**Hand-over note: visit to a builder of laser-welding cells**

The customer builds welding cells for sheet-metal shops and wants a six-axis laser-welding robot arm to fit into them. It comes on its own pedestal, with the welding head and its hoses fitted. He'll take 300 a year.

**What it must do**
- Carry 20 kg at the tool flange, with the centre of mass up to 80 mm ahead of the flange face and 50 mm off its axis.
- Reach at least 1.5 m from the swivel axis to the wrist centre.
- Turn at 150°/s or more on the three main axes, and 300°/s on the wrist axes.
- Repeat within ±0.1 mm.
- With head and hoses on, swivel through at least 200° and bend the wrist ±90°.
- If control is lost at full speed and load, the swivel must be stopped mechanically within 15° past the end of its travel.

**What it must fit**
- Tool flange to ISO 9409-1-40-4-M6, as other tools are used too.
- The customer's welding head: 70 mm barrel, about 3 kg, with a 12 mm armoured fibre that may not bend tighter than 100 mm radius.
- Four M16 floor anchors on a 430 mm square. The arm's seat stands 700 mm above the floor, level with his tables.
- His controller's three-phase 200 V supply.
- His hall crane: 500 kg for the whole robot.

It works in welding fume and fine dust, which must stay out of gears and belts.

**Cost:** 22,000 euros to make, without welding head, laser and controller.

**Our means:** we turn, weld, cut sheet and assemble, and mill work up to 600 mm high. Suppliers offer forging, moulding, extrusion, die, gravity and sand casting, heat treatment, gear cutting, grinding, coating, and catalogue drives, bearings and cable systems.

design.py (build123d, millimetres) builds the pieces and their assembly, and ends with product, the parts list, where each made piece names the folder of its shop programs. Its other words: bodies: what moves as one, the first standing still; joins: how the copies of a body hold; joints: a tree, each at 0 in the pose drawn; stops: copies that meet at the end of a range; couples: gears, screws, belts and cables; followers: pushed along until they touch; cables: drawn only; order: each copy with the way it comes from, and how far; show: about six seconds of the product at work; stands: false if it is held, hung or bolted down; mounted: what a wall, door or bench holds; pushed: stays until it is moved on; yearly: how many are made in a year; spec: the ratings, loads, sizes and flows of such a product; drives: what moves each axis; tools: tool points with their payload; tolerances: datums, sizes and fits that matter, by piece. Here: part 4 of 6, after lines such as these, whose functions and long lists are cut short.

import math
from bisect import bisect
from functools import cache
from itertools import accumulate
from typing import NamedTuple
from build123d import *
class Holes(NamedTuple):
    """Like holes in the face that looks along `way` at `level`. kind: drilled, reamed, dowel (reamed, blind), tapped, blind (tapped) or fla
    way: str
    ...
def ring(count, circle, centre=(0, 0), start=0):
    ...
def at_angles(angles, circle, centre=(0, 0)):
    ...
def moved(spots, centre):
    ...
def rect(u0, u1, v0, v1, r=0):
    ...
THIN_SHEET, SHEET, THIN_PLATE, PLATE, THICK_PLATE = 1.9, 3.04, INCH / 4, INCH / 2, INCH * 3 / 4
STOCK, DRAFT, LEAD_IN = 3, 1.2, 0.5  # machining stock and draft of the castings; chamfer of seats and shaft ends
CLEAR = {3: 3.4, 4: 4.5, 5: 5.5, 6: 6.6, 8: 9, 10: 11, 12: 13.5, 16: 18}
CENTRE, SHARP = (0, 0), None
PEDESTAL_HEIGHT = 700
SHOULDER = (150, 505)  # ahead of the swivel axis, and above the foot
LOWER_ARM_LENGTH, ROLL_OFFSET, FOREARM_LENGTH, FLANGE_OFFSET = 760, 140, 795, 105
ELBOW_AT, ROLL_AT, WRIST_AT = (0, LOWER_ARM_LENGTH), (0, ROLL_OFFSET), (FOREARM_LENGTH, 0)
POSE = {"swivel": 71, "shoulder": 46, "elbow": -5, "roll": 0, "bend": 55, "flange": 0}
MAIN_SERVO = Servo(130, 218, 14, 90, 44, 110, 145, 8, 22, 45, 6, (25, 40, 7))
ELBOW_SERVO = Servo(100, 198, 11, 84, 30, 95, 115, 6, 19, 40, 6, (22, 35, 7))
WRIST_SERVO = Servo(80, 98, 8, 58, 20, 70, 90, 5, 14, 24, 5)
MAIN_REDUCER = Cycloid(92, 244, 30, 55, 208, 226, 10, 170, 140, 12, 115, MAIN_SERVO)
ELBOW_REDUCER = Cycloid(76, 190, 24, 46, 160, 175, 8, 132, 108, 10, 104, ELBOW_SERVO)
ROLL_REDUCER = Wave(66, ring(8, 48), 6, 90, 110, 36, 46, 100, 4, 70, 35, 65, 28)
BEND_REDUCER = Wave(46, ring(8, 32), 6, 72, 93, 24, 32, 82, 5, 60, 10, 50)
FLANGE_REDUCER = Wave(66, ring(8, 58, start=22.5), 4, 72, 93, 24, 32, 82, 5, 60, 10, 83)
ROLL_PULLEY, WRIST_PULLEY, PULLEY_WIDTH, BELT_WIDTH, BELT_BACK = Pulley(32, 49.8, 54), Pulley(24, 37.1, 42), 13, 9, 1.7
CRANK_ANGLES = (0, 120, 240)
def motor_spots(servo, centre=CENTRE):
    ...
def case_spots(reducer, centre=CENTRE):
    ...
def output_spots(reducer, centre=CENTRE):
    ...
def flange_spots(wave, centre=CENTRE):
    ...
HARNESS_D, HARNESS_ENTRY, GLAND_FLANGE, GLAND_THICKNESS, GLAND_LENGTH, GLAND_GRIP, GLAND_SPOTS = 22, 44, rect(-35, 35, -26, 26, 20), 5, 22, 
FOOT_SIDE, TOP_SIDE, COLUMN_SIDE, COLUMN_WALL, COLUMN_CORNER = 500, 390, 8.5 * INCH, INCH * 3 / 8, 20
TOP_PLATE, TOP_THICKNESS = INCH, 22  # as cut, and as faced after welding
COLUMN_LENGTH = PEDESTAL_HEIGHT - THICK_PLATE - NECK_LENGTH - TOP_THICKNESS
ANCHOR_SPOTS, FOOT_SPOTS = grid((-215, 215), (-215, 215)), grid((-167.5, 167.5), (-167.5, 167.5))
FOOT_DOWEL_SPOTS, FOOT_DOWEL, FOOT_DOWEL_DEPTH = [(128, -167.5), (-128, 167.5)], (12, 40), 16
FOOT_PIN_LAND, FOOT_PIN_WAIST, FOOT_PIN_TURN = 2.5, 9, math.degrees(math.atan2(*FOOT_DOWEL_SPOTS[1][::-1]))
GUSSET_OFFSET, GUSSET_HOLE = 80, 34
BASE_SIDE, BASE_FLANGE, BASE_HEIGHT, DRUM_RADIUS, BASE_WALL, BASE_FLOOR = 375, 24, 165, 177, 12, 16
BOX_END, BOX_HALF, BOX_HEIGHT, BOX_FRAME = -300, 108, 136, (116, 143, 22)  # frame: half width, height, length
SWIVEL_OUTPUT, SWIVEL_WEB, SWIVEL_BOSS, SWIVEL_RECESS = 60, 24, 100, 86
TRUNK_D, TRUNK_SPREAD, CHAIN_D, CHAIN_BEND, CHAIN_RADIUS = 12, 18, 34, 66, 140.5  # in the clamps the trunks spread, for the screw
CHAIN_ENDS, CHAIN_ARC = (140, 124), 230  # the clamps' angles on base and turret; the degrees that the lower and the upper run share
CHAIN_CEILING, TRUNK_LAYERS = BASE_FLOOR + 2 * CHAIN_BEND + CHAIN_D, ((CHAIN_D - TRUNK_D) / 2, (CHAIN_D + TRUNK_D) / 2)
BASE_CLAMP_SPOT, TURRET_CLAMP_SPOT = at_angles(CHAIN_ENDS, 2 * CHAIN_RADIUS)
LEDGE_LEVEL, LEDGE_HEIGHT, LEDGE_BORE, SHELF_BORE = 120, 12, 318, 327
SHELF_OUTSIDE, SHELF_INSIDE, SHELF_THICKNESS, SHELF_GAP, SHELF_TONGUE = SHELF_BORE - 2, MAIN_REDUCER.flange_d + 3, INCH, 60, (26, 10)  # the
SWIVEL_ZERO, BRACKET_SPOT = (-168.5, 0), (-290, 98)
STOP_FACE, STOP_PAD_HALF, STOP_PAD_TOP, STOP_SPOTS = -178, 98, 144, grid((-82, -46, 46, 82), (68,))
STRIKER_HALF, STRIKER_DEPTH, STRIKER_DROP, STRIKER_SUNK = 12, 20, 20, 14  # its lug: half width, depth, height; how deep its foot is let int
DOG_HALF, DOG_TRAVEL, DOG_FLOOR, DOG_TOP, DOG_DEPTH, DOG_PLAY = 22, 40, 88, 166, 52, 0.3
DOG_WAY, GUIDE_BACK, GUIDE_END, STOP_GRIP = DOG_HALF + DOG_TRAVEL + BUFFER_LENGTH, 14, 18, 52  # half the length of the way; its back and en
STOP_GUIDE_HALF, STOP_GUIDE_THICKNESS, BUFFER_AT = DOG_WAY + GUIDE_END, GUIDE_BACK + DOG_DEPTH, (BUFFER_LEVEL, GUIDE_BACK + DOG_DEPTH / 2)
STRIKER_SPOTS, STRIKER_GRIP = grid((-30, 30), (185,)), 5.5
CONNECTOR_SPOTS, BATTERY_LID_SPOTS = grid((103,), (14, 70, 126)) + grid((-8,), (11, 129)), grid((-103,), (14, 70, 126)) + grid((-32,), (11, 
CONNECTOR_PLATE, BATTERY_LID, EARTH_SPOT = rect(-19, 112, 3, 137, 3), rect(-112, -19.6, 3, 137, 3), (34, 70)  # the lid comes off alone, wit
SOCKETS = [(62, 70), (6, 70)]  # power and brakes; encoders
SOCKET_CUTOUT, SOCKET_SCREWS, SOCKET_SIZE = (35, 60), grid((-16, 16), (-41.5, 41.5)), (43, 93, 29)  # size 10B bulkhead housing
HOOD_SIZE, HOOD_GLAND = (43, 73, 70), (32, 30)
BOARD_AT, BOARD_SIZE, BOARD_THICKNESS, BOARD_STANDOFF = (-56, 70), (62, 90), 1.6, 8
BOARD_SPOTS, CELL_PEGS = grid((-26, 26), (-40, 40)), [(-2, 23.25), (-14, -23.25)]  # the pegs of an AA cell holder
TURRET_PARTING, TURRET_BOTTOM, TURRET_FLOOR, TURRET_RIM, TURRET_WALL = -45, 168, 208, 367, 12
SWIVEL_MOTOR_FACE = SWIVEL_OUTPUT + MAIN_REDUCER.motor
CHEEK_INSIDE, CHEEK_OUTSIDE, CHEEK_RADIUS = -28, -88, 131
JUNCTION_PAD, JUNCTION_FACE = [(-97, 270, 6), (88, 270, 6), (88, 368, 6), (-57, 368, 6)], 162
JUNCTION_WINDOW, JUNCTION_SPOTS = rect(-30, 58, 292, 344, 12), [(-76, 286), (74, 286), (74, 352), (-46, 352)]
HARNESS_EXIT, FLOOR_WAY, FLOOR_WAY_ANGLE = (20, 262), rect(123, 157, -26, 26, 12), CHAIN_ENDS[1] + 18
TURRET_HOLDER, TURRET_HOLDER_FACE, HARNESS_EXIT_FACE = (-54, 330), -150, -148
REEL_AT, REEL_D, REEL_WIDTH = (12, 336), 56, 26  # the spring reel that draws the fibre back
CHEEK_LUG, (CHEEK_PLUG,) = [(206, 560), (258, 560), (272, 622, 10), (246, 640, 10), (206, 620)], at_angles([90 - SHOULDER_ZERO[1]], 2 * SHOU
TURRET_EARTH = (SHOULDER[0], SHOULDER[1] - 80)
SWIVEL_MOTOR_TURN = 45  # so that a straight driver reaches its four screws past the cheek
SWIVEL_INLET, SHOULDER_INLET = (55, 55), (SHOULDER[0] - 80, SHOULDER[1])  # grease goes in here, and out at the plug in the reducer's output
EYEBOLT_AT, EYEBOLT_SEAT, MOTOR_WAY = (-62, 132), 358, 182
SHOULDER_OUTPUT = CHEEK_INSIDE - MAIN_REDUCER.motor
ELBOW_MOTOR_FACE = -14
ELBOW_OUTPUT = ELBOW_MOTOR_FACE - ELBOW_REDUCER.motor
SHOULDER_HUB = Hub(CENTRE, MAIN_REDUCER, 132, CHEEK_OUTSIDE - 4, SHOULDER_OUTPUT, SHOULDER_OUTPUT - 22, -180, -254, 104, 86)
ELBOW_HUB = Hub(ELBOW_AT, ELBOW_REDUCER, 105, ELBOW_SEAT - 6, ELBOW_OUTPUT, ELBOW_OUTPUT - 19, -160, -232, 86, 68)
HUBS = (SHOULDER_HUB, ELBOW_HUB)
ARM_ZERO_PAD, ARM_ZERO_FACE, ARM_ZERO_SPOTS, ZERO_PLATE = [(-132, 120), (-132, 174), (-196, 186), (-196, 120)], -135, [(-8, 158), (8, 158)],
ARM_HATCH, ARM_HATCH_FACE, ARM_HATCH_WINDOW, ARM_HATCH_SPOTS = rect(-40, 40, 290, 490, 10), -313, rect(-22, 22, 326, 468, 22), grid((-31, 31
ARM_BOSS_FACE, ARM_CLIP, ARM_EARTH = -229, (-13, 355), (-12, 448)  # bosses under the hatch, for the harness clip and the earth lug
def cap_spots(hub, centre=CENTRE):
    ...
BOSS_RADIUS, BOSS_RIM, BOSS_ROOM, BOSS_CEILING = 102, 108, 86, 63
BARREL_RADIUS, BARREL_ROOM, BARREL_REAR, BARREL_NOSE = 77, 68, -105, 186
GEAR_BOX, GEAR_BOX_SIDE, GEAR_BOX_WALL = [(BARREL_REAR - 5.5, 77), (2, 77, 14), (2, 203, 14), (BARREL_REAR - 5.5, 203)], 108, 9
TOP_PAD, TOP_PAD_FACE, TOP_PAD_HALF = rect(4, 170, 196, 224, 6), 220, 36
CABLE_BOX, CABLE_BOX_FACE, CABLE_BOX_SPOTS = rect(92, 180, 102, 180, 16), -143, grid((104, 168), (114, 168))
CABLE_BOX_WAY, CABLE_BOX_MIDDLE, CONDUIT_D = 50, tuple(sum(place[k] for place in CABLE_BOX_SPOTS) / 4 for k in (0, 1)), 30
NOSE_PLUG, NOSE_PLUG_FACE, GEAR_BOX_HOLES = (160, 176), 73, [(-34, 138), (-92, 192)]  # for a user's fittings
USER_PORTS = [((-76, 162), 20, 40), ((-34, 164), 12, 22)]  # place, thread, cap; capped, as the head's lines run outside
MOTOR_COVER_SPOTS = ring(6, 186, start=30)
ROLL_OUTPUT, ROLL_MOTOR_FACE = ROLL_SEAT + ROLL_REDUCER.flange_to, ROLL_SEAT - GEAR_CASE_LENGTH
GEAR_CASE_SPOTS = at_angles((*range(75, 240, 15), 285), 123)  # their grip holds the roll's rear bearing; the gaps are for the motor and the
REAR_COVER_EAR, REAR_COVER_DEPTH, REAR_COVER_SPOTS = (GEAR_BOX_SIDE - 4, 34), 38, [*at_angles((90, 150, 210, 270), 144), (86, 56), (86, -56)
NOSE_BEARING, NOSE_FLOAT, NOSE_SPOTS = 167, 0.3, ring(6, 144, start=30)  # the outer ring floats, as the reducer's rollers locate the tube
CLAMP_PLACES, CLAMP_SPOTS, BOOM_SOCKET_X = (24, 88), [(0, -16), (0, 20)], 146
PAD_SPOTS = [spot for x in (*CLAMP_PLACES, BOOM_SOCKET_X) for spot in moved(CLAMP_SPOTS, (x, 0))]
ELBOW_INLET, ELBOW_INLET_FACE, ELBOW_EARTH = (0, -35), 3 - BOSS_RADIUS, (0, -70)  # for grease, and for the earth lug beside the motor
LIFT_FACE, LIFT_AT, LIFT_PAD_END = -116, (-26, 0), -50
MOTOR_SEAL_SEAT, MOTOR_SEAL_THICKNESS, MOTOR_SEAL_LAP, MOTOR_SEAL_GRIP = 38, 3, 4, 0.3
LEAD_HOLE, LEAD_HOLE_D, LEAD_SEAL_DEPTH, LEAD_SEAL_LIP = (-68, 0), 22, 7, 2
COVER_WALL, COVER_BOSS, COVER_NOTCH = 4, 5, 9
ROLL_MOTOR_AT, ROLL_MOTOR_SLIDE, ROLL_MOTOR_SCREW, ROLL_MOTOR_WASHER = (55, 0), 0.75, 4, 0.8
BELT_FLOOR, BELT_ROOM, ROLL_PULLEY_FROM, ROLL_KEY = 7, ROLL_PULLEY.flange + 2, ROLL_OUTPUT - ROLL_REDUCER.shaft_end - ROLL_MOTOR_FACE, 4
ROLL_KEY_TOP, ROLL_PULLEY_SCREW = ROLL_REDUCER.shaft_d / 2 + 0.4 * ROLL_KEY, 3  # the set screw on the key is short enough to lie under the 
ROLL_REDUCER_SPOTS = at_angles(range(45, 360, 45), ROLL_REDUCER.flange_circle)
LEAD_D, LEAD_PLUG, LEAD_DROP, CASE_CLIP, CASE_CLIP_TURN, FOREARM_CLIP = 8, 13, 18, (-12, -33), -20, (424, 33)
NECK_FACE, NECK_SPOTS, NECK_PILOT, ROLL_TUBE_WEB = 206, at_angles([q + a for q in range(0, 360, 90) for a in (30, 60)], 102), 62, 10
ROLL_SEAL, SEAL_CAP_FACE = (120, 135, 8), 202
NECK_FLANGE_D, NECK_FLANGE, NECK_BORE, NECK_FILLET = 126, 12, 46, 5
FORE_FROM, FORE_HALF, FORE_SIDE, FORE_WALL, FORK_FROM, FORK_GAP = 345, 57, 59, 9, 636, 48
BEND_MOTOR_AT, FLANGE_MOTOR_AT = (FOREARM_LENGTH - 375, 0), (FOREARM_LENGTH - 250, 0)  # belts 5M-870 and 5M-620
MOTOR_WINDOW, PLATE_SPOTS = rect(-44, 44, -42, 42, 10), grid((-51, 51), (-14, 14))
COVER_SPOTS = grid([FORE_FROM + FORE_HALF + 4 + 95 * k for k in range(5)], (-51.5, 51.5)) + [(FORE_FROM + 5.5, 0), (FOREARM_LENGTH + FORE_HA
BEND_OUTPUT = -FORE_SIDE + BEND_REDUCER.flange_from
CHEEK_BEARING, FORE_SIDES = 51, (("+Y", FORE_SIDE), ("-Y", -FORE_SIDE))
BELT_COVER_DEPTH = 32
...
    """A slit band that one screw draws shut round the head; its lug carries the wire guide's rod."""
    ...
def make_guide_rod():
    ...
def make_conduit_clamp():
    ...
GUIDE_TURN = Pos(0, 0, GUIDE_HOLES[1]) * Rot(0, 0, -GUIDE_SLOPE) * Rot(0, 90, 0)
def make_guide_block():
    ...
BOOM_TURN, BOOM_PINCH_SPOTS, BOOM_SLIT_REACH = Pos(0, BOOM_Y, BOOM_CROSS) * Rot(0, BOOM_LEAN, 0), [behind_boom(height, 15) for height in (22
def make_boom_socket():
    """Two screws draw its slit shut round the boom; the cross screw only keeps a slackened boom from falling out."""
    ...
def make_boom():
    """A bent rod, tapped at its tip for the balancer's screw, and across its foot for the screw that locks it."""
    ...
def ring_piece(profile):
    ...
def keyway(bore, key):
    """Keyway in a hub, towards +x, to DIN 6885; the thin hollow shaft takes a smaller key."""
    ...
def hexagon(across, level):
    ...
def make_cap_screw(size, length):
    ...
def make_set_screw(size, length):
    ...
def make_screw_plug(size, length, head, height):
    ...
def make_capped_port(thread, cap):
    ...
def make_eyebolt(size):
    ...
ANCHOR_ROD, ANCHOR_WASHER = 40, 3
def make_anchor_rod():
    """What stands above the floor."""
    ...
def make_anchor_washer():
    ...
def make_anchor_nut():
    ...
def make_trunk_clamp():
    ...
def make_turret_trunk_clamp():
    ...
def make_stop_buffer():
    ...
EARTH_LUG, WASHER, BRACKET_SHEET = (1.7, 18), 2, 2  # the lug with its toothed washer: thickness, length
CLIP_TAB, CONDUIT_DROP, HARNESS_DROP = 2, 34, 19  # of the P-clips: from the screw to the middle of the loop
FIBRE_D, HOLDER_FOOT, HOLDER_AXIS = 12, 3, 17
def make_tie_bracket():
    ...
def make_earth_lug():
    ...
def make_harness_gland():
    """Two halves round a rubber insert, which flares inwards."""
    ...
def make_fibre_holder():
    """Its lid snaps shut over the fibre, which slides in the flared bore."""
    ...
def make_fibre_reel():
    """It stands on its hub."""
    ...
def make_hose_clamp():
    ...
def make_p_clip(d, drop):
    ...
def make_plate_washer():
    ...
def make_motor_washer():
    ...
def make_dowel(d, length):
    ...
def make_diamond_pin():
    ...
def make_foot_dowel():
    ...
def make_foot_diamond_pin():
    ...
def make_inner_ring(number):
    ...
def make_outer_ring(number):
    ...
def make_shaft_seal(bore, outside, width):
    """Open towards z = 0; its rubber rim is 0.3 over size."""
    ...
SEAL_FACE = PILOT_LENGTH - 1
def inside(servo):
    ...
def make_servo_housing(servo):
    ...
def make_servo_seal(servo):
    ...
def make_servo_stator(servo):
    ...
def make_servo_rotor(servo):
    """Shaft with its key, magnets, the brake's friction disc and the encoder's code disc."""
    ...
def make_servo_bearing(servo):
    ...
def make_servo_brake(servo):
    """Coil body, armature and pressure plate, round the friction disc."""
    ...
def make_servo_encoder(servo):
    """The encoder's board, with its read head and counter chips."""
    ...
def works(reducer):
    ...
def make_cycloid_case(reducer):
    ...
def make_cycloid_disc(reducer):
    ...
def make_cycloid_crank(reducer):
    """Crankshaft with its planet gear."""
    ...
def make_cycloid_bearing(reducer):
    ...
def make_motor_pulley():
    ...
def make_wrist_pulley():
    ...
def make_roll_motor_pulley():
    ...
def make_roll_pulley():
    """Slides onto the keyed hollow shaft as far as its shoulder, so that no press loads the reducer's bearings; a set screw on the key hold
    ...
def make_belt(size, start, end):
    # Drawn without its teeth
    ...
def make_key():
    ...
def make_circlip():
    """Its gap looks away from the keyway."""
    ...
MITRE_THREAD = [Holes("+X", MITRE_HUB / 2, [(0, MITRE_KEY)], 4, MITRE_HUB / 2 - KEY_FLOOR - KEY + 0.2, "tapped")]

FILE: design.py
@cache
def make_mitre_gear():
    """Its pitch cone has its apex at the origin."""
    pitch, slant = MITRE_MODULE * MITRE_TEETH / 2, math.sqrt(0.5)
    toe, root = 1 - MITRE_FACE * slant / pitch, 1.25 * MITRE_MODULE * slant
    flank = [(-1.4, 1.03), (-0.6, 0.92), (0, 0.74), (0.5, 0.56), (1, 0.3)]  # height and half thickness, in modules
    heel = [Vector(pitch + h * MITRE_MODULE * slant, side * w * MITRE_MODULE, pitch - h * MITRE_MODULE * slant) for side in (1, -1) for h, w in flank[::side]]
    tooth = Solid.make_loft([Wire.make_polygon([p * size for p in heel]) for size in (0.995, toe + 0.005)], ruled=True)
    with BuildPart() as gear:
        revolve(outline([(5, toe * (pitch + root)), (toe * (pitch - root), toe * (pitch + root)), (pitch - root, pitch + root), (MITRE_HUB / 2, 2 * pitch - MITRE_HUB / 2), (MITRE_HUB / 2, MITRE_BACK - 1),
                         (7, MITRE_BACK - 1), (7, INNER_BEARING), (5, INNER_BEARING)], "+Y"), Axis.Z)
        add([Rot(0, 0, k * 360 / MITRE_TEETH) * tooth for k in range(MITRE_TEETH)])
        add(prism(keyway(SHAFT_D, KEY), "Z", 0, INNER_BEARING), mode=Mode.SUBTRACT)
        machine(MITRE_THREAD)
    return gear.part


# ---- Connectors, head and balancer
SOCKET_FLANGE = 5


@cache
def make_socket():
    wide, long, high = SOCKET_SIZE
    with BuildPart() as socket:
        extrude(outline(rect(-wide / 2, wide / 2, -long / 2, long / 2, 4)), SOCKET_FLANGE)
        extrude(outline(rect(-wide / 2, wide / 2, -HOOD_SIZE[1] / 2, HOOD_SIZE[1] / 2, 5)), high)
        extrude(outline(rect(-16, 16, -28, 28, 2)), 12, dir=(0, 0, -1))  # the contact insert
        for side in (1, -1):  # the locking lever
            add(prism([(-12, 10, 4), (12, 10, 4), (8, high + 18, 6), (-8, high + 18, 6)], "X", side * wide / 2, side * (wide / 2 + 3)))
        machine([Holes("+Z", SOCKET_FLANGE, SOCKET_SCREWS, CLEAR[4], SOCKET_FLANGE)])
    return socket.part


@cache
def make_plug_hood():
    (wide, long, high), (gland, reach), top = HOOD_SIZE, HOOD_GLAND, SOCKET_SIZE[2] + HOOD_SIZE[2]
    with BuildPart() as hood:
        add(drafted(rect(-wide / 2, wide / 2, -long / 2, long / 2, 10), "Z", SOCKET_SIZE[2], top, edge=4, draft=2))
        extrude(hexagon(gland - 2, top), 7)
        revolve(outline([(0, top), (gland / 2 - 3, top), (gland / 2 - 3, top + 12), (gland / 2, top + 12), (gland / 2, top + reach, 7), (0, top + reach)], "+Y"), Axis.Z)
    return hood.part


STANDOFF_THREADS = [{"male": True, "d": 3, "pitch": 0.5, "from": [0, 0, 0], "to": [0, 0, -3]}, *threads([Holes("+Z", BOARD_STANDOFF, [CENTRE], 3, 6, "tapped")])]


@cache
def make_standoff():
    with BuildPart() as standoff:
        extrude(hexagon(5.5, 0), BOARD_STANDOFF)
        extrude(disc(3), -3)
        extrude(disc(3, level=BOARD_STANDOFF), -6, mode=Mode.SUBTRACT)
    return standoff.part


def make_head_barrel():
    with BuildPart() as barrel:
        revolve(outline(HEAD_BARREL, "+Y"), Axis.Z)
        add(prism(rect(24, 32, -74, -46, 2), "Y", -12, 12))  # the cover glass's drawer
        add(rod(10, "X", -34, -26, (0, -92)))  # gas inlet
        machine(CENTRING_SCREWS)
    return barrel.part


def make_head_collimator():
    with BuildPart() as collimator:
        revolve(outline(HEAD_COLLIMATOR, "+Y"), Axis.Z)
        add(prism(rect(-52, -30, 100, 122, 3), "Y", -12, 12))  # water ports
    return collimator.part


@cache
def make_head_lens():
    return ring_piece([(0, -4), (12, -3.4), (LENS_D / 2, -2), (LENS_D / 2, 2), (12, 3.4), (0, 4)])


def make_wire_guide():
    (tip, end), r = GUIDE_SPAN, GUIDE_D / 2
    return ring_piece([(1, tip), (r - 2, tip), (r, tip + 4), (r, end - 60), (r + 3, end - 58), (r + 3, end - 30), (r + 1.5, end - 28), (r + 1.5, end), (1, end)])


BALANCER_DRUM, BALANCER_D, BALANCER_TAIL, BALANCER_HALF, BALANCER_EYE = -104, 122, (-34, -228), 26, 5


def make_balancer():
    r = BALANCER_D / 2
    x, z = BALANCER_TAIL
    case = [(-r, BALANCER_DRUM + r, r - 1), (-r, BALANCER_DRUM - 22, r), (x - 18, z, 12), (x + 18, z, 12), (r, BALANCER_DRUM - 32, r), (r, BALANCER_DRUM + r, r - 1)]
    with BuildPart() as balancer:
        add(drafted(case, "Y", 0, BALANCER_HALF, -BALANCER_HALF, edge=8, draft=3))
        add(spun([(0, -BALANCER_HALF - 7), (38, -BALANCER_HALF - 7, 3), (42, 0), (38, BALANCER_HALF + 7, 3), (0, BALANCER_HALF + 7)], "Y", (0, BALANCER_DRUM)))
        add(prism(rect(-18, 18, BALANCER_DRUM, BALANCER_DRUM + r + 10, 5), "Y", -12, 12))
        add([rod(9, "Y", -BALANCER_HALF - 2, BALANCER_HALF + 2, spot) for spot in (*ring(4, 98, (0, BALANCER_DRUM), 45), (x + 6, z + 34))])
    return balancer.part


def make_balancer_hub():
    return ring_piece([(0, 0), (27, 0), (27, 2), (9, 2), (9, 8, 2), (0, 8)])


def make_balancer_eye():
    with BuildPart() as eye:
        add(prism(rect(-11, 11, -30, 11, 10), "X", 0, BALANCER_EYE))
        add(rod(14, "Z", BALANCER_DRUM + BALANCER_D / 2 + 10, -22, (BALANCER_EYE / 2, 0)))
        add(rod(8.5, "X", 0, BALANCER_EYE), mode=Mode.SUBTRACT)
    return eye.part


WORLD = Location()
BASE = Pos(0, 0, PEDESTAL_HEIGHT) * Rot(0, 0, 180)
TURRET = BASE * Rot(0, 0, POSE["swivel"])
LOWER = TURRET * Pos(SHOULDER[0], 0, SHOULDER[1]) * Rot(0, POSE["shoulder"], 0)
ELBOW = LOWER * Pos(0, 0, LOWER_ARM_LENGTH) * Rot(0, -POSE["elbow"], 0)
FORE = ELBOW * Pos(0, 0, ROLL_OFFSET) * Rot(POSE["roll"], 0, 0)
WRIST = FORE * Pos(FOREARM_LENGTH, 0, 0) * Rot(0, -POSE["bend"], 0)
FLANGE = WRIST * Pos(FLANGE_OFFSET, 0, 0) * Rot(POSE["flange"], 0, 0)


def on(frame, way, level, centre=CENTRE):
    return frame * facing(way, level, centre).location


SWIVEL_CARRIER, SWIVEL_CASE = on(BASE, "+Z", SWIVEL_OUTPUT), on(TURRET, "+Z", SWIVEL_OUTPUT)
SHOULDER_CARRIER, SHOULDER_CASE = on(LOWER, "+Y", SHOULDER_OUTPUT), on(TURRET, "+Y", SHOULDER_OUTPUT, SHOULDER)
ELBOW_CARRIER, ELBOW_CASE = on(LOWER, "+Y", ELBOW_OUTPUT, ELBOW_AT), on(ELBOW, "+Y", ELBOW_OUTPUT)
MAIN_CARRIERS, MAIN_CASES = (SWIVEL_CARRIER, SHOULDER_CARRIER), (SWIVEL_CASE, SHOULDER_CASE)
MAIN_ROTORS = (on(TURRET, "-Z", SWIVEL_MOTOR_FACE), on(TURRET, "-Y", CHEEK_INSIDE, SHOULDER))
MAIN_MOTORS = (MAIN_ROTORS[0] * Rot(0, 0, SWIVEL_MOTOR_TURN), MAIN_ROTORS[1])
ELBOW_MOTOR = on(ELBOW, "-Y", ELBOW_MOTOR_FACE)
GEAR_CASE_PLACE = on(ELBOW, "+X", ROLL_MOTOR_FACE, ROLL_AT)
ROLL_MOTOR = GEAR_CASE_PLACE * Pos(*ROLL_MOTOR_AT)
BEND_MOTOR, FLANGE_MOTOR = on(FORE, "-Y", -FORE_SIDE, BEND_MOTOR_AT) * Rot(0, 0, 180), on(FORE, "+Y", FORE_SIDE, FLANGE_MOTOR_AT)
WRIST_MOTORS = (ROLL_MOTOR, BEND_MOTOR, FLANGE_MOTOR)
ROLL_UNIT, BEND_UNIT, FLANGE_UNIT = on(ELBOW, "-X", ROLL_OUTPUT, ROLL_AT), on(FORE, "-Y", BEND_OUTPUT, WRIST_AT), on(WRIST, "-X", FLANGE_OUTPUT)
CROSS, FLANGE_MITRE = on(WRIST, "+Y", 0) * Rot(0, 0, 180 / MITRE_TEETH), on(WRIST, "+X", 0)
MOTOR_PULLEYS = [motor * Pos(0, 0, PULLEY_FROM - FORE_SIDE) for motor in (BEND_MOTOR, FLANGE_MOTOR)]
WRIST_PULLEYS = [on(FORE, "-Y", -PULLEY_FROM, WRIST_AT), CROSS * Pos(0, 0, PULLEY_FROM)]
PLATE_PLACE = on(BASE, "-X", BOX_END, (0, 2 * SOCKETS[0][1]))
TRUNK_CLAMPS = (BASE * Rot(0, 0, CHAIN_ENDS[0]) * Pos(0, 0, BASE_FLOOR), TURRET * Rot(0, 0, CHAIN_ENDS[1]) * Pos(0, 0, CHAIN_CEILING) * Rot(180, 0, 0))
LOWER_RUN = (CHAIN_ARC + CHAIN_ENDS[0] - CHAIN_ENDS[1] - POSE["swivel"]) / 2
SHELF = BASE * Rot(0, 0, CHAIN_ENDS[0] - LOWER_RUN - math.degrees(SHELF_GAP / CHAIN_RADIUS)) * Pos(0, 0, LEDGE_LEVEL)
STOP_GUIDE_PLACE = on(BASE, "-Y", STOP_FACE - STOP_GUIDE_THICKNESS) * Rot(0, 180, 0)
GLANDS = (on(TURRET, "-X", HARNESS_EXIT_FACE, HARNESS_EXIT), *(on(LOWER, "-Y", hub.cap - SHEET, hub.centre) for hub in HUBS), on(ELBOW, "-Y", CABLE_BOX_FACE - SHEET, CABLE_BOX_MIDDLE))
FIBRE_HOLDERS = (*(on(ELBOW, "+Z", TOP_PAD_FACE + 12, place) for place in PAD_SPOTS[1:4:2]), on(TURRET, "-X", TURRET_HOLDER_FACE, TURRET_HOLDER) * Rot(0, 0, -90))
FIBRE_REEL = on(TURRET, "-X", HARNESS_EXIT_FACE, REEL_AT)
EARTH_LUGS = (on(BASE, "+X", BOX_END, EARTH_SPOT), on(TURRET, "+Y", CHEEK_INSIDE, TURRET_EARTH) * Rot(0, 0, 90), on(LOWER, "-Y", ARM_BOSS_FACE, ARM_EARTH) * Rot(0, 0, 180),
              on(ELBOW, "+Y", ELBOW_MOTOR_FACE + STOCK, ELBOW_EARTH) * Rot(0, 0, -90))
ROLL_MOTOR_PULLEY, ROLL_INPUT_PULLEY = (place * Pos(0, 0, ROLL_PULLEY_FROM) for place in (ROLL_MOTOR, GEAR_CASE_PLACE))
KEYS = [*(place * Pos(0, 0, PULLEY_KEY) for place in WRIST_PULLEYS), *(place * Pos(0, 0, MITRE_KEY) for place in (CROSS, FLANGE_MITRE))]
LEAD_CLIPS = (on(GEAR_CASE_PLACE, "-Z", 0, CASE_CLIP) * Rot(0, 0, 180 - CASE_CLIP_TURN), on(FORE, "+Y", FORE_SIDE, FOREARM_CLIP) * Rot(0, 0, 180))
BOARD_PLACE = on(BASE, "+X", BOX_END + BOARD_STANDOFF, BOARD_AT)
BLOCK_PINS = [(on(FLANGE, "-X", TOOL_PLATE_THICKNESS + HEAD_DOWEL[1] / 2, rear), on(FLANGE, "+X", HEAD_BLOCK_END - HEAD_DOWEL[1] / 2, front)) for rear, front in zip(PLATE_DOWELS, CLAMP_DOWELS)]
BAND, HEAD = FLANGE * Pos(0, 0, -BAND_HEIGHT / 2), FLANGE * Pos(*HEAD_AT)
ROD = FLANGE * Pos(*ROD_AT, ROD_TOP - ROD_LENGTH)
GUIDE_BLOCK_PLACE = ROD * Pos(0, -GUIDE_HOLES[0], GUIDE_BLOCK_D / 2) * Rot(-90, 0, 0)
GUIDE = GUIDE_BLOCK_PLACE * GUIDE_TURN
BOOM_SOCKET_PLACE = ELBOW * Pos(BOOM_SOCKET_X, 0, TOP_PAD_FACE)
BOOM = BOOM_SOCKET_PLACE * BOOM_TURN * Pos(0, (BOOM_D - BOOM_HOLE) / 2, -BOOM_FOOT)
BOOM_TIP = BOOM * Pos(BOOM_ARM, 0, BOOM_RISE)
SMALL_PLUGS = [on(WRIST, "+Z", WRIST_FACET_TOP - 2, WRIST_PLUG), on(TURRET, "+Y", CHEEK_INSIDE, CHEEK_PLUG), on(TURRET, "+Y", CHEEK_INSIDE, SHOULDER_INLET), on(TURRET, "+Z", SWIVEL_MOTOR_FACE, SWIVEL_INLET),
               on(ELBOW, "-Z", ELBOW_INLET_FACE, ELBOW_INLET), on(WRIST, "-Z", 2 - WRIST_FACET_TOP, WRIST_PLUG), on(ELBOW, "+Y", NOSE_PLUG_FACE, NOSE_PLUG)]
GUSSETS = [Rot(0, 0, turn) * Pos(COLUMN_SIDE / 2, side * GUSSET_OFFSET, 0) for turn in range(0, 360, 90) for side in (1, -1)]


class Bolts(NamedTuple):
    """Like screws, with their heads on the face that looks along `way` at `level`; for a set screw, its top."""
    body: str
    frame: Location
    way: str
    level: float
    spots: list
    size: int
    length: int
    standard: str = "ISO4762"


def set_screw(body, frame, way, tip, spot, size, length):
    return Bolts(body, frame, way, tip + sum(WAYS[way]) * length, [spot], size, length, "ISO4026")


# Every screw goes in with medium threadlocker, which also seals the holes that reach a grease room. Motor faces and covers take liquid gasket, and reducer outputs a bead inside their bolts.
# The reducers' screws are class 12.9, on degreased faces. The eight M6 of the bend's and the roll's output take 14 N m, and then carry 230 and 345 N m
KEY_TOP = WRIST_SERVO.shaft_d / 2 + 0.4 * WRIST_SERVO.key
BOLTS = {
    "Foot bolt": Bolts("base", BASE, "+Z", BASE_FLANGE - 1, FOOT_SPOTS, 16, 40),
    "Swivel output bolt": Bolts("base", BASE, "-Z", SWIVEL_OUTPUT - SWIVEL_WEB, output_spots(MAIN_REDUCER), 12, 40),
    "Trunk clamp screw": Bolts("base", TRUNK_CLAMPS[0], "+Z", CHAIN_D, [(CHAIN_RADIUS, 0)], 5, 45),
    "Stop guide screw": Bolts("base", BASE, "-Y", STOP_FACE - STOP_GRIP, STOP_SPOTS, 12, 70),
    "Bracket screw": Bolts("base", BASE, "-Z", -BRACKET_SHEET, [BRACKET_SPOT], 5, 8),
    "Connector plate screw": Bolts("base", BASE, "-X", BOX_END - THIN_PLATE, CONNECTOR_SPOTS, 5, 16),
    "Battery lid screw": Bolts("base", BASE, "-X", BOX_END - THIN_PLATE, BATTERY_LID_SPOTS, 5, 16),
    "Earth screw": Bolts("base", BASE, "+X", BOX_END + EARTH_LUG[0], [EARTH_SPOT], 5, 8),
    "Socket screw": Bolts("base", PLATE_PLACE, "+Z", THIN_PLATE + SOCKET_FLANGE, CONNECTOR_PLATE_CUTS[0].spots, 4, 10),
    "Board screw": Bolts("base", BOARD_PLACE, "+Z", BOARD_THICKNESS, BOARD_SPOTS, 3, 6),
    "Swivel case bolt": Bolts("turret", SWIVEL_CASE, "-Z", MAIN_REDUCER.flange_from, case_spots(MAIN_REDUCER), 10, 110),
    "Swivel motor screw": Bolts("turret", MAIN_MOTORS[0], "-Z", -MAIN_SERVO.flange, motor_spots(MAIN_SERVO), 8, 30),
    "Swivel gear screw": Bolts("swivel rotor", SWIVEL_CASE, "-Z", 8, [CENTRE], 6, 80),
    "Shoulder case bolt": Bolts("turret", SHOULDER_CASE, "-Z", MAIN_REDUCER.flange_from, case_spots(MAIN_REDUCER), 10, 40),
    "Shoulder motor screw": Bolts("turret", MAIN_MOTORS[1], "-Z", -MAIN_SERVO.flange, motor_spots(MAIN_SERVO), 8, 25),
    "Shoulder gear screw": Bolts("shoulder rotor", SHOULDER_CASE, "-Z", 8, [CENTRE], 6, 80),
    "Junction cover screw": Bolts("turret", TURRET, "+Y", JUNCTION_FACE + THIN_SHEET, JUNCTION_SPOTS[1:], 5, 10),
    "Turret earth screw": Bolts("turret", TURRET, "+Y", CHEEK_INSIDE + EARTH_LUG[0], [TURRET_EARTH], 5, 8),
    "Conduit clip screw": Bolts("turret", TURRET, "+Y", JUNCTION_FACE + THIN_SHEET + CLIP_TAB, JUNCTION_SPOTS[:1], 5, 12),
    "Turret clamp screw": Bolts("turret", TURRET, "+Z", TURRET_FLOOR, [TURRET_CLAMP_SPOT], 5, 45),
    "Striker screw": Bolts("turret", TURRET, "-Z", TURRET_BOTTOM + STRIKER_SUNK - STRIKER_GRIP, STRIKER_SPOTS, 8, 20),
    "Turret gland screw": Bolts("turret", GLANDS[0], "+Z", GLAND_THICKNESS, GLAND_SPOTS, 4, 12),
    "Turret holder screw": Bolts("turret", FIBRE_HOLDERS[2], "+Z", HOLDER_FOOT, [CENTRE], 6, 12),
    "Reel screw": Bolts("turret", FIBRE_REEL, "+Z", REEL_WIDTH, [CENTRE], 6, 35),
    "Shoulder output bolt": Bolts("lower arm", LOWER, "-Y", SHOULDER_HUB.screw_seat - THIN_PLATE, output_spots(MAIN_REDUCER), 12, 45),
    "Elbow output bolt": Bolts("lower arm", LOWER, "-Y", ELBOW_HUB.screw_seat - THIN_PLATE, output_spots(ELBOW_REDUCER, ELBOW_AT), 10, 40),
    "Shoulder cap screw": Bolts("lower arm", LOWER, "-Y", SHOULDER_HUB.cap - SHEET, cap_spots(SHOULDER_HUB), 5, 10),
    "Elbow cap screw": Bolts("lower arm", LOWER, "-Y", ELBOW_HUB.cap - SHEET, cap_spots(ELBOW_HUB, ELBOW_AT), 5, 10),
    "Hatch screw": Bolts("lower arm", LOWER, "-Y", ARM_HATCH_FACE - THIN_SHEET, ARM_HATCH_SPOTS, 5, 10),
    "Zero plate screw": Bolts("lower arm", LOWER, "+Y", ARM_ZERO_FACE + THIN_SHEET, ARM_ZERO_SPOTS, 5, 10),
    "Shoulder gland screw": Bolts("lower arm", GLANDS[1], "+Z", GLAND_THICKNESS, GLAND_SPOTS, 4, 8),
    "Elbow gland screw": Bolts("lower arm", GLANDS[2], "+Z", GLAND_THICKNESS, GLAND_SPOTS, 4, 8),
    "Harness clip screw": Bolts("lower arm", LOWER, "-Y", ARM_BOSS_FACE - CLIP_TAB, [ARM_CLIP], 5, 10),
    "Arm earth screw": Bolts("lower arm", EARTH_LUGS[2], "+Z", EARTH_LUG[0], [CENTRE], 5, 10),
    "Elbow case bolt": Bolts("elbow housing", ELBOW_CASE, "-Z", ELBOW_REDUCER.flange_from, case_spots(ELBOW_REDUCER), 8, 35),
    "Elbow motor screw": Bolts("elbow housing", ELBOW_MOTOR, "-Z", -ELBOW_SERVO.flange, motor_spots(ELBOW_SERVO), 6, 20),
    "Elbow gear screw": Bolts("elbow rotor", ELBOW_CASE, "-Z", 8, [CENTRE], 6, 70),
    "Motor cover screw": Bolts("elbow housing", ELBOW, "+Y", BOSS_RIM + 7, MOTOR_COVER_SPOTS, 5, 16),
    "Rear cover screw": Bolts("elbow housing", ELBOW, "-X", BARREL_REAR - REAR_COVER_DEPTH + 15, moved(REAR_COVER_SPOTS, ROLL_AT), 4, 30),
    "Gear case screw": Bolts("elbow housing", GEAR_CASE_PLACE, "-Z", 0, GEAR_CASE_SPOTS, 5, 40),
    "Roll reducer screw": Bolts("elbow housing", ROLL_UNIT, "-Z", ROLL_REDUCER.flange_from, ROLL_REDUCER_SPOTS, 4, 16),
    "Roll motor screw": Bolts("elbow housing", ROLL_MOTOR, "-Z", -WRIST_SERVO.flange - ROLL_MOTOR_WASHER, motor_spots(WRIST_SERVO), ROLL_MOTOR_SCREW, 20),
    "Case clip screw": Bolts("elbow housing", LEAD_CLIPS[0], "+Z", CLIP_TAB, [CENTRE], 5, 10),
    "Seal cap screw": Bolts("elbow housing", ELBOW, "+X", SEAL_CAP_FACE, moved(NOSE_SPOTS, ROLL_AT), 4, 25),
    "Lid screw": Bolts("elbow housing", ELBOW, "-Y", CABLE_BOX_FACE - SHEET, CABLE_BOX_SPOTS, 5, 10),
    "Lid gland screw": Bolts("elbow housing", GLANDS[3], "+Z", GLAND_THICKNESS, GLAND_SPOTS, 4, 8),
    "Elbow earth screw": Bolts("elbow housing", EARTH_LUGS[3], "+Z", EARTH_LUG[0], [CENTRE], 5, 8),
    "Conduit clamp screw": Bolts("elbow housing", ELBOW, "+Z", TOP_PAD_FACE + 12, PAD_SPOTS[0:4:2], 6, 25),
    "Fibre holder screw": Bolts("elbow housing", ELBOW, "+Z", TOP_PAD_FACE + 12 + HOLDER_FOOT, PAD_SPOTS[1:4:2], 6, 25),
    "Boom socket screw": Bolts("elbow housing", BOOM_SOCKET_PLACE, "+Z", BOOM_SOCKET_FOOT, CLAMP_SPOTS, 6, 30),
    "Boom pinch screw": Bolts("elbow housing", BOOM_SOCKET_PLACE, "-Y", BOOM_SOCKET[0][1], BOOM_PINCH_SPOTS, 6, 30),
    "Boom cross screw": Bolts("elbow housing", BOOM_SOCKET_PLACE, "-Y", BOOM_SOCKET[0][1], [(0, BOOM_CROSS)], 6, 20),
    "Balancer screw": Bolts("elbow housing", BOOM_TIP, "+X", BALANCER_EYE, [CENTRE], 8, 16),
    "Roll tube screw": Bolts("forearm", FORE, "+X", ROLL_OUTPUT + ROLL_TUBE_WEB, ROLL_REDUCER.output_spots, 6, 20),
    "Neck bolt": Bolts("forearm", FORE, "+X", NECK_FACE + NECK_FLANGE, NECK_SPOTS, 8, 25),
    "Bend reducer screw": Bolts("forearm", BEND_UNIT, "+Z", BEND_REDUCER.flange_to, flange_spots(BEND_REDUCER), 5, 16),
    "Bend motor screw": Bolts("forearm", BEND_MOTOR, "-Z", -WRIST_SERVO.flange, motor_spots(WRIST_SERVO), 5, 14),
    "Flange motor screw": Bolts("forearm", FLANGE_MOTOR, "-Z", -WRIST_SERVO.flange, motor_spots(WRIST_SERVO), 5, 14),

    "Bend plate screw": Bolts("forearm", BEND_MOTOR, "+Z", THIN_PLATE + WASHER, PLATE_SPOTS, 5, 16),
    "Flange plate screw": Bolts("forearm", FLANGE_MOTOR, "+Z", THIN_PLATE + WASHER, PLATE_SPOTS, 5, 16),
    "Forearm clip screw": Bolts("forearm", LEAD_CLIPS[1], "+Z", CLIP_TAB, [CENTRE], 5, 10),
    "Right cover screw": Bolts("forearm", FORE, "-Y", COVER_NOTCH - FORE_SIDE - BELT_COVER_DEPTH, COVER_SPOTS, 4, 30),
    "Left cover screw": Bolts("forearm", FORE, "+Y", FORE_SIDE + BELT_COVER_DEPTH - COVER_NOTCH, COVER_SPOTS, 4, 30),
    "Roll motor set screw": set_screw("roll rotor", ROLL_MOTOR_PULLEY, "+X", KEY_TOP, (0, PULLEY_WIDTH / 2), 4, 10),
    "Roll pulley set screw": set_screw("roll input", ROLL_INPUT_PULLEY, "+X", ROLL_KEY_TOP, (0, PULLEY_WIDTH / 2), ROLL_PULLEY_SCREW, 3),
    "Bend motor set screw": set_screw("bend rotor", MOTOR_PULLEYS[0], "+X", KEY_TOP, (0, PULLEY_WIDTH / 2), 4, 6),
    "Flange motor set screw": set_screw("flange rotor", MOTOR_PULLEYS[1], "+X", KEY_TOP, (0, PULLEY_WIDTH / 2), 4, 6),
    "Bend pulley set screw": set_screw("bend input", WRIST_PULLEYS[0], "+X", KEY_FLOOR + KEY, (0, PULLEY_KEY), 4, 8),
    "Cross pulley set screw": set_screw("cross shaft", WRIST_PULLEYS[1], "+X", KEY_FLOOR + KEY, (0, PULLEY_KEY), 4, 8),
    "Cross mitre set screw": set_screw("cross shaft", CROSS, "+X", KEY_FLOOR + KEY, (0, MITRE_KEY), 4, 6),
    "Flange mitre set screw": set_screw("flange input", FLANGE_MITRE, "+X", KEY_FLOOR + KEY, (0, MITRE_KEY), 4, 6),
    "Bend output screw": Bolts("wrist", WRIST, "+Y", BEND_OUTPUT + WRIST_WEB + SHEET, BEND_REDUCER.output_spots, 6, 20),
    "Trunnion screw": Bolts("wrist", WRIST, "+Y", TRUNNION_FACE, TRUNNION_SPOTS, 4, 25),
    "Flange reducer screw": Bolts("wrist", FLANGE_UNIT, "-Z", FLANGE_REDUCER.flange_from, flange_spots(FLANGE_REDUCER), 5, 16),
    "Tool flange screw": Bolts("flange", FLANGE, "+X", 4 - TOOL_FACE, FLANGE_REDUCER.output_spots, 4, 12),
    "Tool plate screw": Bolts("flange", FLANGE, "+X", 7, TOOL_SPOTS, 6, 16),
    "Head block screw": Bolts("flange", FLANGE, "+X", TOOL_PLATE_THICKNESS + BLOCK_GRIP, BLOCK_SPOTS, 6, 30),
    "Clamp foot screw": Bolts("flange", FLANGE, "-X", HEAD_BLOCK_END - BLOCK_GRIP, CLAMP_FOOT_SPOTS, 6, 30),
    "Hose clamp screw": Bolts("flange", FLANGE, "+Y", BLOCK_SIDE + HOSE_CLAMP_HEIGHT, [(HOSE_SCREW, 0)], 5, 20),
    "Pinch screw": Bolts("flange", BAND, "+Y", LUG_HALF, [PINCH_SPOT], 6, 35),
    "Rod set screw": set_screw("flange", BAND, "+X", ROD_AT[0] + ROD_D / 2, (ROD_AT[1], BAND_HEIGHT / 2), 5, 8),
    "Block set screw": set_screw("flange", GUIDE_BLOCK_PLACE, "-Z", GUIDE_HOLES[0] - ROD_D / 2, CENTRE, 5, 8),
    "Guide set screw": set_screw("flange", GUIDE_BLOCK_PLACE, "+Z", GUIDE_HOLES[1] + GUIDE_D / 2, CENTRE, 5, 8),
}
GREASE_PLUG, SMALL_PLUG = (20, 14, 26, 4), (8, 8, 13, 3)  # thread, length, head, height


def screws(name):
    group = BOLTS[name]
    screw = (make_cap_screw if group.standard == "ISO4762" else make_set_screw)(group.size, group.length)
    return [on(group.frame, group.way, group.level, spot) * screw for spot in group.spots]


def servo_bearings(servo, places):
    a = inside(servo)
    return [place * Pos(0, 0, level - a.width) * make_servo_bearing(servo) for place in places for level in (a.front_bearing, a.rear_bearing)]


def cycloid_bearings(reducer, places):
    a = works(reducer)
    return [place * Pos(0, 0, level) * make_cycloid_bearing(reducer) for place in places for level in (a.gap[0] - a.bearing, a.gap[1])]


def cycloid_discs(reducer, places):
    low, high = works(reducer).gap
    return [place * Pos(0, 0, level + 0.5) * Rot(0, 0, turn) * make_cycloid_disc(reducer) for place in places for level, turn in ((low, 0), ((low + high) / 2, 120))]


def cycloid_cranks(reducer, places):
    return [place * Pos(*spot) * make_cycloid_crank(reducer) for place in places for spot in at_angles(CRANK_ANGLES, works(reducer).crank_circle)]


if __name__ == "__main__":
    lower_gusset, upper_gusset, motor_plate, belt_cover, conduit_clamp, balancer_hub = make_lower_gusset(), make_upper_gusset(), make_motor_plate(), make_belt_cover(), make_conduit_clamp(), make_balancer_hub()
    assembly = Compound(children=[
        WORLD * make_pedestal_foot(),  # Pedestal foot-1
        Pos(0, 0, THICK_PLATE) * make_pedestal_column(),  # Pedestal column-1
        Pos(0, 0, THICK_PLATE + COLUMN_LENGTH) * make_pedestal_neck(),  # Pedestal neck-1
        Pos(0, 0, PEDESTAL_HEIGHT - TOP_THICKNESS) * make_pedestal_top(),  # Pedestal top-1
        *[place * Pos(0, PLATE / 2, THICK_PLATE) * Rot(90, 0, 0) * lower_gusset for place in GUSSETS],  # Lower gusset
        *[place * Pos(0, -PLATE / 2, PEDESTAL_HEIGHT - TOP_THICKNESS) * Rot(-90, 0, 0) * upper_gusset for place in GUSSETS],  # Upper gusset
        *[Pos(*place) * make_anchor_rod() for place in ANCHOR_SPOTS],  # Anchor rod
        *[Pos(*place, THICK_PLATE) * make_anchor_washer() for place in ANCHOR_SPOTS],  # Anchor washer
        *[Pos(*place, THICK_PLATE + ANCHOR_WASHER) * make_anchor_nut() for place in ANCHOR_SPOTS],  # Anchor nut
        Pos(*FOOT_DOWEL_SPOTS[0], PEDESTAL_HEIGHT - FOOT_DOWEL_DEPTH) * make_foot_dowel(),  # Foot dowel-1
        Pos(*FOOT_DOWEL_SPOTS[1], PEDESTAL_HEIGHT - FOOT_DOWEL_DEPTH) * Rot(0, 0, FOOT_PIN_TURN) * make_foot_diamond_pin(),  # Foot diamond pin-1
        BASE * make_base(),  # Base-1
        TRUNK_CLAMPS[0] * make_trunk_clamp(),  # Trunk clamp-1
        TRUNK_CLAMPS[1] * make_turret_trunk_clamp(),  # Turret trunk clamp-1
        SHELF * make_chain_shelf(),  # Chain shelf-1
        TURRET * Pos(0, 0, TURRET_BOTTOM + STRIKER_SUNK) * Rot(0, 180, 0) * make_stop_striker(),  # Stop striker-1
        STOP_GUIDE_PLACE * make_stop_guide(),  # Stop guide-1
        on(BASE, "-Y", STOP_FACE - DOG_PLAY / 2) * make_stop_dog(),  # Stop dog-1
        *[on(STOP_GUIDE_PLACE, way, side * DOG_WAY, BUFFER_AT) * make_stop_buffer() for way, side in (("-X", 1), ("+X", -1))],  # Stop buffer
        BASE * Pos(*BRACKET_SPOT) * make_tie_bracket(),  # Tie bracket-1
        PLATE_PLACE * make_connector_plate(),  # Connector plate-1
        *[place * make_earth_lug() for place in EARTH_LUGS],  # Earth lug
        PLATE_PLACE * make_battery_lid(),  # Battery lid-1
        *[PLATE_PLACE * Pos(*place, THIN_PLATE) * make_socket() for place in SOCKETS],  # Socket
        *[PLATE_PLACE * Pos(*place, THIN_PLATE) * make_plug_hood() for place in SOCKETS],  # Plug hood
        *[BOARD_PLACE * Pos(*spot, -BOARD_STANDOFF) * make_standoff() for spot in BOARD_SPOTS],  # Standoff
        BOARD_PLACE * make_backup_board(),  # Backup board-1
        TURRET * make_turret(),  # Turret-1
        SWIVEL_CASE * Pos(0, 0, MAIN_REDUCER.flange_to) * make_swivel_motor_flange(),  # Swivel motor flange-1
        on(TURRET, "-Y", JUNCTION_FACE + THIN_SHEET) * make_junction_cover(),  # Junction cover-1
        *[place * make_harness_gland() for place in GLANDS],  # Harness gland
        on(TURRET, "+Y", JUNCTION_FACE + THIN_SHEET, JUNCTION_SPOTS[0]) * Rot(0, 0, 180) * make_p_clip(CONDUIT_D, CONDUIT_DROP),  # Conduit clip-1
        on(TURRET, "+Z", EYEBOLT_SEAT, EYEBOLT_AT) * Rot(0, 0, -45) * make_eyebolt(12),  # Eyebolt-1
        LOWER * make_lower_arm(),  # Lower arm-1
        on(LOWER, "-Y", SHOULDER_HUB.cap) * make_shoulder_cap(),  # Shoulder cap-1
        on(LOWER, "-Y", ELBOW_HUB.cap, ELBOW_AT) * make_elbow_cap(),  # Elbow cap-1
        on(LOWER, "-Y", ARM_BOSS_FACE, ARM_CLIP) * Rot(0, 0, 90) * make_p_clip(HARNESS_D, HARNESS_DROP),  # Harness clip-1
        on(LOWER, "-Y", SHOULDER_HUB.screw_seat) * make_shoulder_bolt_ring(),  # Shoulder bolt ring-1
        on(LOWER, "-Y", ELBOW_HUB.screw_seat, ELBOW_AT) * make_elbow_bolt_ring(),  # Elbow bolt ring-1
        on(LOWER, "-Y", ARM_HATCH_FACE) * make_harness_hatch(),  # Harness hatch-1
        on(LOWER, "-Y", ARM_ZERO_FACE + THIN_SHEET) * make_zero_plate(),  # Zero plate-1
        *[place * make_screw_plug(*GREASE_PLUG) for place in (on(BASE, "-Z", SWIVEL_OUTPUT - SWIVEL_WEB), *(on(LOWER, "-Y", hub.screw_seat, hub.centre) for hub in HUBS))],  # Grease plug
        ELBOW * make_elbow_housing(),  # Elbow housing-1
        on(ELBOW, "+Y", BOSS_RIM) * make_elbow_motor_cover(),  # Elbow motor cover-1
        on(ELBOW, "+Y", BOSS_RIM + MOTOR_SEAL_SEAT) * make_elbow_motor_seal(),  # Elbow motor seal-1
        on(ELBOW, "+Y", BOSS_RIM + MOTOR_SEAL_SEAT, LEAD_HOLE) * make_lead_seal(),  # Lead seal-1
        on(ELBOW, "-X", BARREL_REAR, ROLL_AT) * make_rear_cover(),  # Rear cover-1
        on(ELBOW, "-Y", CABLE_BOX_FACE) * make_cable_box_lid(),  # Cable box lid-1
        on(ELBOW, "-X", LIFT_FACE, LIFT_AT) * Rot(0, 0, 90) * make_eyebolt(16),  # Lifting eye-1
        on(ELBOW, "+Y", GEAR_BOX_SIDE, USER_PORTS[0][0]) * make_capped_port(*USER_PORTS[0][1:]),  # Large port cap-1
        on(ELBOW, "+Y", GEAR_BOX_SIDE, USER_PORTS[1][0]) * make_capped_port(*USER_PORTS[1][1:]),  # Small port cap-1
        GEAR_CASE_PLACE * make_roll_gear_case(),  # Roll gear case-1
        GEAR_CASE_PLACE * make_cable_guide(),  # Cable guide-1
        ROLL_MOTOR_PULLEY * make_roll_motor_pulley(),  # Roll motor pulley-1
        ROLL_INPUT_PULLEY * make_roll_pulley(),  # Roll pulley-1
        ROLL_INPUT_PULLEY * make_belt(ROLL_PULLEY, CENTRE, ROLL_MOTOR_AT),  # Roll belt-1
        *[on(ROLL_MOTOR, "-Z", -WRIST_SERVO.flange, spot) * make_motor_washer() for spot in motor_spots(WRIST_SERVO)],  # Motor washer
        *[place * make_p_clip(2 * LEAD_D, LEAD_DROP) for place in LEAD_CLIPS],  # Lead clip
        on(ELBOW, "+X", 0, ROLL_AT) * make_roll_tube_guard(),  # Roll tube guard-1
        on(FORE, "+X", 0) * make_roll_tube(),  # Roll tube-1
        on(FORE, "+X", NOSE_BEARING) * make_inner_ring("6820"),  # Roll bearing inner ring-1
        on(FORE, "+X", NOSE_BEARING) * make_outer_ring("6820"),  # Roll bearing outer ring-1
        on(ELBOW, "+X", 0, ROLL_AT) * make_roll_seal_cap(),  # Roll seal cap-1
        on(ELBOW, "+X", SEAL_CAP_FACE - ROLL_SEAL[2], ROLL_AT) * make_shaft_seal(*ROLL_SEAL),  # Roll seal-1
        FORE * make_forearm(),  # Forearm-1
        *[motor * motor_plate for motor in (BEND_MOTOR, FLANGE_MOTOR)],  # Motor plate
        *[motor * Pos(*spot, THIN_PLATE) * make_plate_washer() for motor in (BEND_MOTOR, FLANGE_MOTOR) for spot in PLATE_SPOTS],  # Plate washer
        *[place * make_motor_pulley() for place in MOTOR_PULLEYS],  # Motor pulley
        *[place * make_wrist_pulley() for place in WRIST_PULLEYS],  # Wrist pulley
        *[place * make_key() for place in KEYS],  # Key
        *[place * Pos(0, 0, CIRCLIP_LEVEL) * make_circlip() for place in WRIST_PULLEYS],  # Circlip
        on(FORE, "-Y", -PULLEY_FROM) * make_belt(WRIST_PULLEY, BEND_MOTOR_AT, WRIST_AT),  # Bend belt-1
        on(FORE, "+Y", PULLEY_FROM) * make_belt(WRIST_PULLEY, FLANGE_MOTOR_AT, WRIST_AT),  # Flange belt-1
        *[place * belt_cover for place in (on(FORE, "-Y", -FORE_SIDE), on(FORE, "+Y", FORE_SIDE))],  # Belt cover
        WRIST * make_wrist_body(),  # Wrist body-1
        *[place * make_screw_plug(*SMALL_PLUG) for place in SMALL_PLUGS],  # Small plug
        on(WRIST, "+Y", BEND_OUTPUT + WRIST_WEB) * make_bend_bolt_ring(),  # Bend bolt ring-1
        on(WRIST, "+Y", 0) * make_wrist_trunnion(),  # Wrist trunnion-1
        on(WRIST, "+Y", TRUNNION_FACE) * make_shaft_seal(*CROSS_SEAL),  # Cross seal-1
        on(WRIST, "+Y", CHEEK_BEARING) * make_inner_ring("6812"),  # Cheek bearing inner ring-1
        on(WRIST, "+Y", CHEEK_BEARING) * make_outer_ring("6812"),  # Cheek bearing outer ring-1
        CROSS * make_cross_shaft(),  # Cross shaft-1
        CROSS * make_bearing_spacer(),  # Bearing spacer-1
        *[CROSS * Pos(0, 0, level) * make_inner_ring("6000") for level in (INNER_BEARING, OUTER_BEARING)],  # Cross bearing inner ring
        *[CROSS * Pos(0, 0, level) * make_outer_ring("6000") for level in (INNER_BEARING, OUTER_BEARING)],  # Cross bearing outer ring
        *[place * make_mitre_gear() for place in (CROSS, FLANGE_MITRE)],  # Mitre gear
        FLANGE_MITRE * Pos(0, 0, INNER_BEARING) * make_inner_ring("6300"),  # Input bearing inner ring-1
        FLANGE_MITRE * Pos(0, 0, INNER_BEARING) * make_outer_ring("6300"),  # Input bearing outer ring-1
        on(FLANGE, "+X", -TOOL_FACE) * make_tool_flange(),  # Tool flange-1
        on(FLANGE, "-X", HEAD_DOWEL[1] / 2, TOOL_DOWEL) * Rot(0, 0, 90) * make_diamond_pin(),  # Tool dowel-1
        on(FLANGE, "+X", 0) * make_tool_plate(),  # Tool plate-1
        on(FLANGE, "+X", TOOL_PLATE_THICKNESS) * make_head_block(),  # Head block-1
        *[place * make_dowel(*HEAD_DOWEL) for place in BLOCK_PINS[0]],  # Block dowel
        *[place * make_diamond_pin() for place in BLOCK_PINS[1]],  # Diamond pin
        FLANGE * Pos(0, BLOCK_SIDE, -6) * make_hose_clamp(),  # Hose clamp-1
        BAND * make_head_clamp(),  # Head clamp-1
        HEAD * make_head_barrel(),  # Head barrel-1
        *[on(HEAD, hole.way, hole.level, hole.spots[0]) * make_cap_screw(hole.d, 8) for hole in CENTRING_SCREWS],  # Head centring screw
        HEAD * ring_piece(HEAD_RING),  # Head focus ring-1
        HEAD * make_head_collimator(),  # Head collimator-1
        HEAD * ring_piece(HEAD_NOZZLE),  # Head nozzle-1
        HEAD * ring_piece(HEAD_FIBRE_SOCKET),  # Head fibre socket-1
        *[HEAD * Pos(0, 0, level) * make_head_lens() for level in LENS_LEVELS],  # Head lens
        ROD * make_guide_rod(),  # Guide rod-1
        GUIDE_BLOCK_PLACE * make_guide_block(),  # Guide block-1
        GUIDE * make_wire_guide(),  # Wire guide-1
        *[on(ELBOW, "+X", x - CONDUIT_CLAMP_THICKNESS / 2, (0, TOP_PAD_FACE)) * conduit_clamp for x in CLAMP_PLACES],  # Conduit clamp
        *[place * make_fibre_holder() for place in FIBRE_HOLDERS],  # Fibre holder
        FIBRE_REEL * make_fibre_reel(),  # Fibre reel-1
        BOOM_SOCKET_PLACE * make_boom_socket(),  # Boom socket-1
        BOOM * make_boom(),  # Boom-1
        BOOM_TIP * make_balancer(),  # Balancer-1
        BOOM_TIP * make_balancer_eye(),  # Balancer eye-1
        *[on(BOOM_TIP, way, sum(WAYS[way]) * (BALANCER_HALF + 7), (0, BALANCER_DRUM)) * balancer_hub for way in ("+Y", "-Y")],  # Balancer hub
        *[place * make_servo_housing(MAIN_SERVO) for place in MAIN_MOTORS],  # Main servo housing
        *[on(place, "-Z", SEAL_FACE) * make_servo_seal(MAIN_SERVO) for place in MAIN_MOTORS],  # Main servo seal
        *[place * make_servo_stator(MAIN_SERVO) for place in MAIN_MOTORS],  # Main servo stator
        *[place * make_servo_brake(MAIN_SERVO) for place in MAIN_MOTORS],  # Main servo brake
        *[place * make_servo_encoder(MAIN_SERVO) for place in MAIN_MOTORS],  # Main servo encoder
        *[place * make_servo_rotor(MAIN_SERVO) for place in MAIN_ROTORS],  # Main servo rotor
        *servo_bearings(MAIN_SERVO, MAIN_MOTORS),  # Main servo bearing
        ELBOW_MOTOR * make_servo_housing(ELBOW_SERVO),  # Elbow servo housing-1
        on(ELBOW_MOTOR, "-Z", SEAL_FACE) * make_servo_seal(ELBOW_SERVO),  # Elbow servo seal-1
        ELBOW_MOTOR * make_servo_stator(ELBOW_SERVO),  # Elbow servo stator-1
        ELBOW_MOTOR * make_servo_brake(ELBOW_SERVO),  # Elbow servo brake-1
        ELBOW_MOTOR * make_servo_encoder(ELBOW_SERVO),  # Elbow servo encoder-1
        ELBOW_MOTOR * make_servo_rotor(ELBOW_SERVO),  # Elbow servo rotor-1
        *servo_bearings(ELBOW_SERVO, [ELBOW_MOTOR]),  # Elbow servo bearing
        *[place * make_servo_housing(WRIST_SERVO) for place in WRIST_MOTORS],  # Wrist servo housing
        *[place * make_servo_stator(WRIST_SERVO) for place in WRIST_MOTORS],  # Wrist servo stator
        *[place * make_servo_brake(WRIST_SERVO) for place in WRIST_MOTORS],  # Wrist servo brake
        *[place * make_servo_encoder(WRIST_SERVO) for place in WRIST_MOTORS],  # Wrist servo encoder
        *[place * make_servo_rotor(WRIST_SERVO) for place in WRIST_MOTORS],  # Wrist servo rotor
        *servo_bearings(WRIST_SERVO, WRIST_MOTORS),  # Wrist servo bearing
        *[place * make_cycloid_case(MAIN_REDUCER) for place in MAIN_CASES],  # Main reducer case
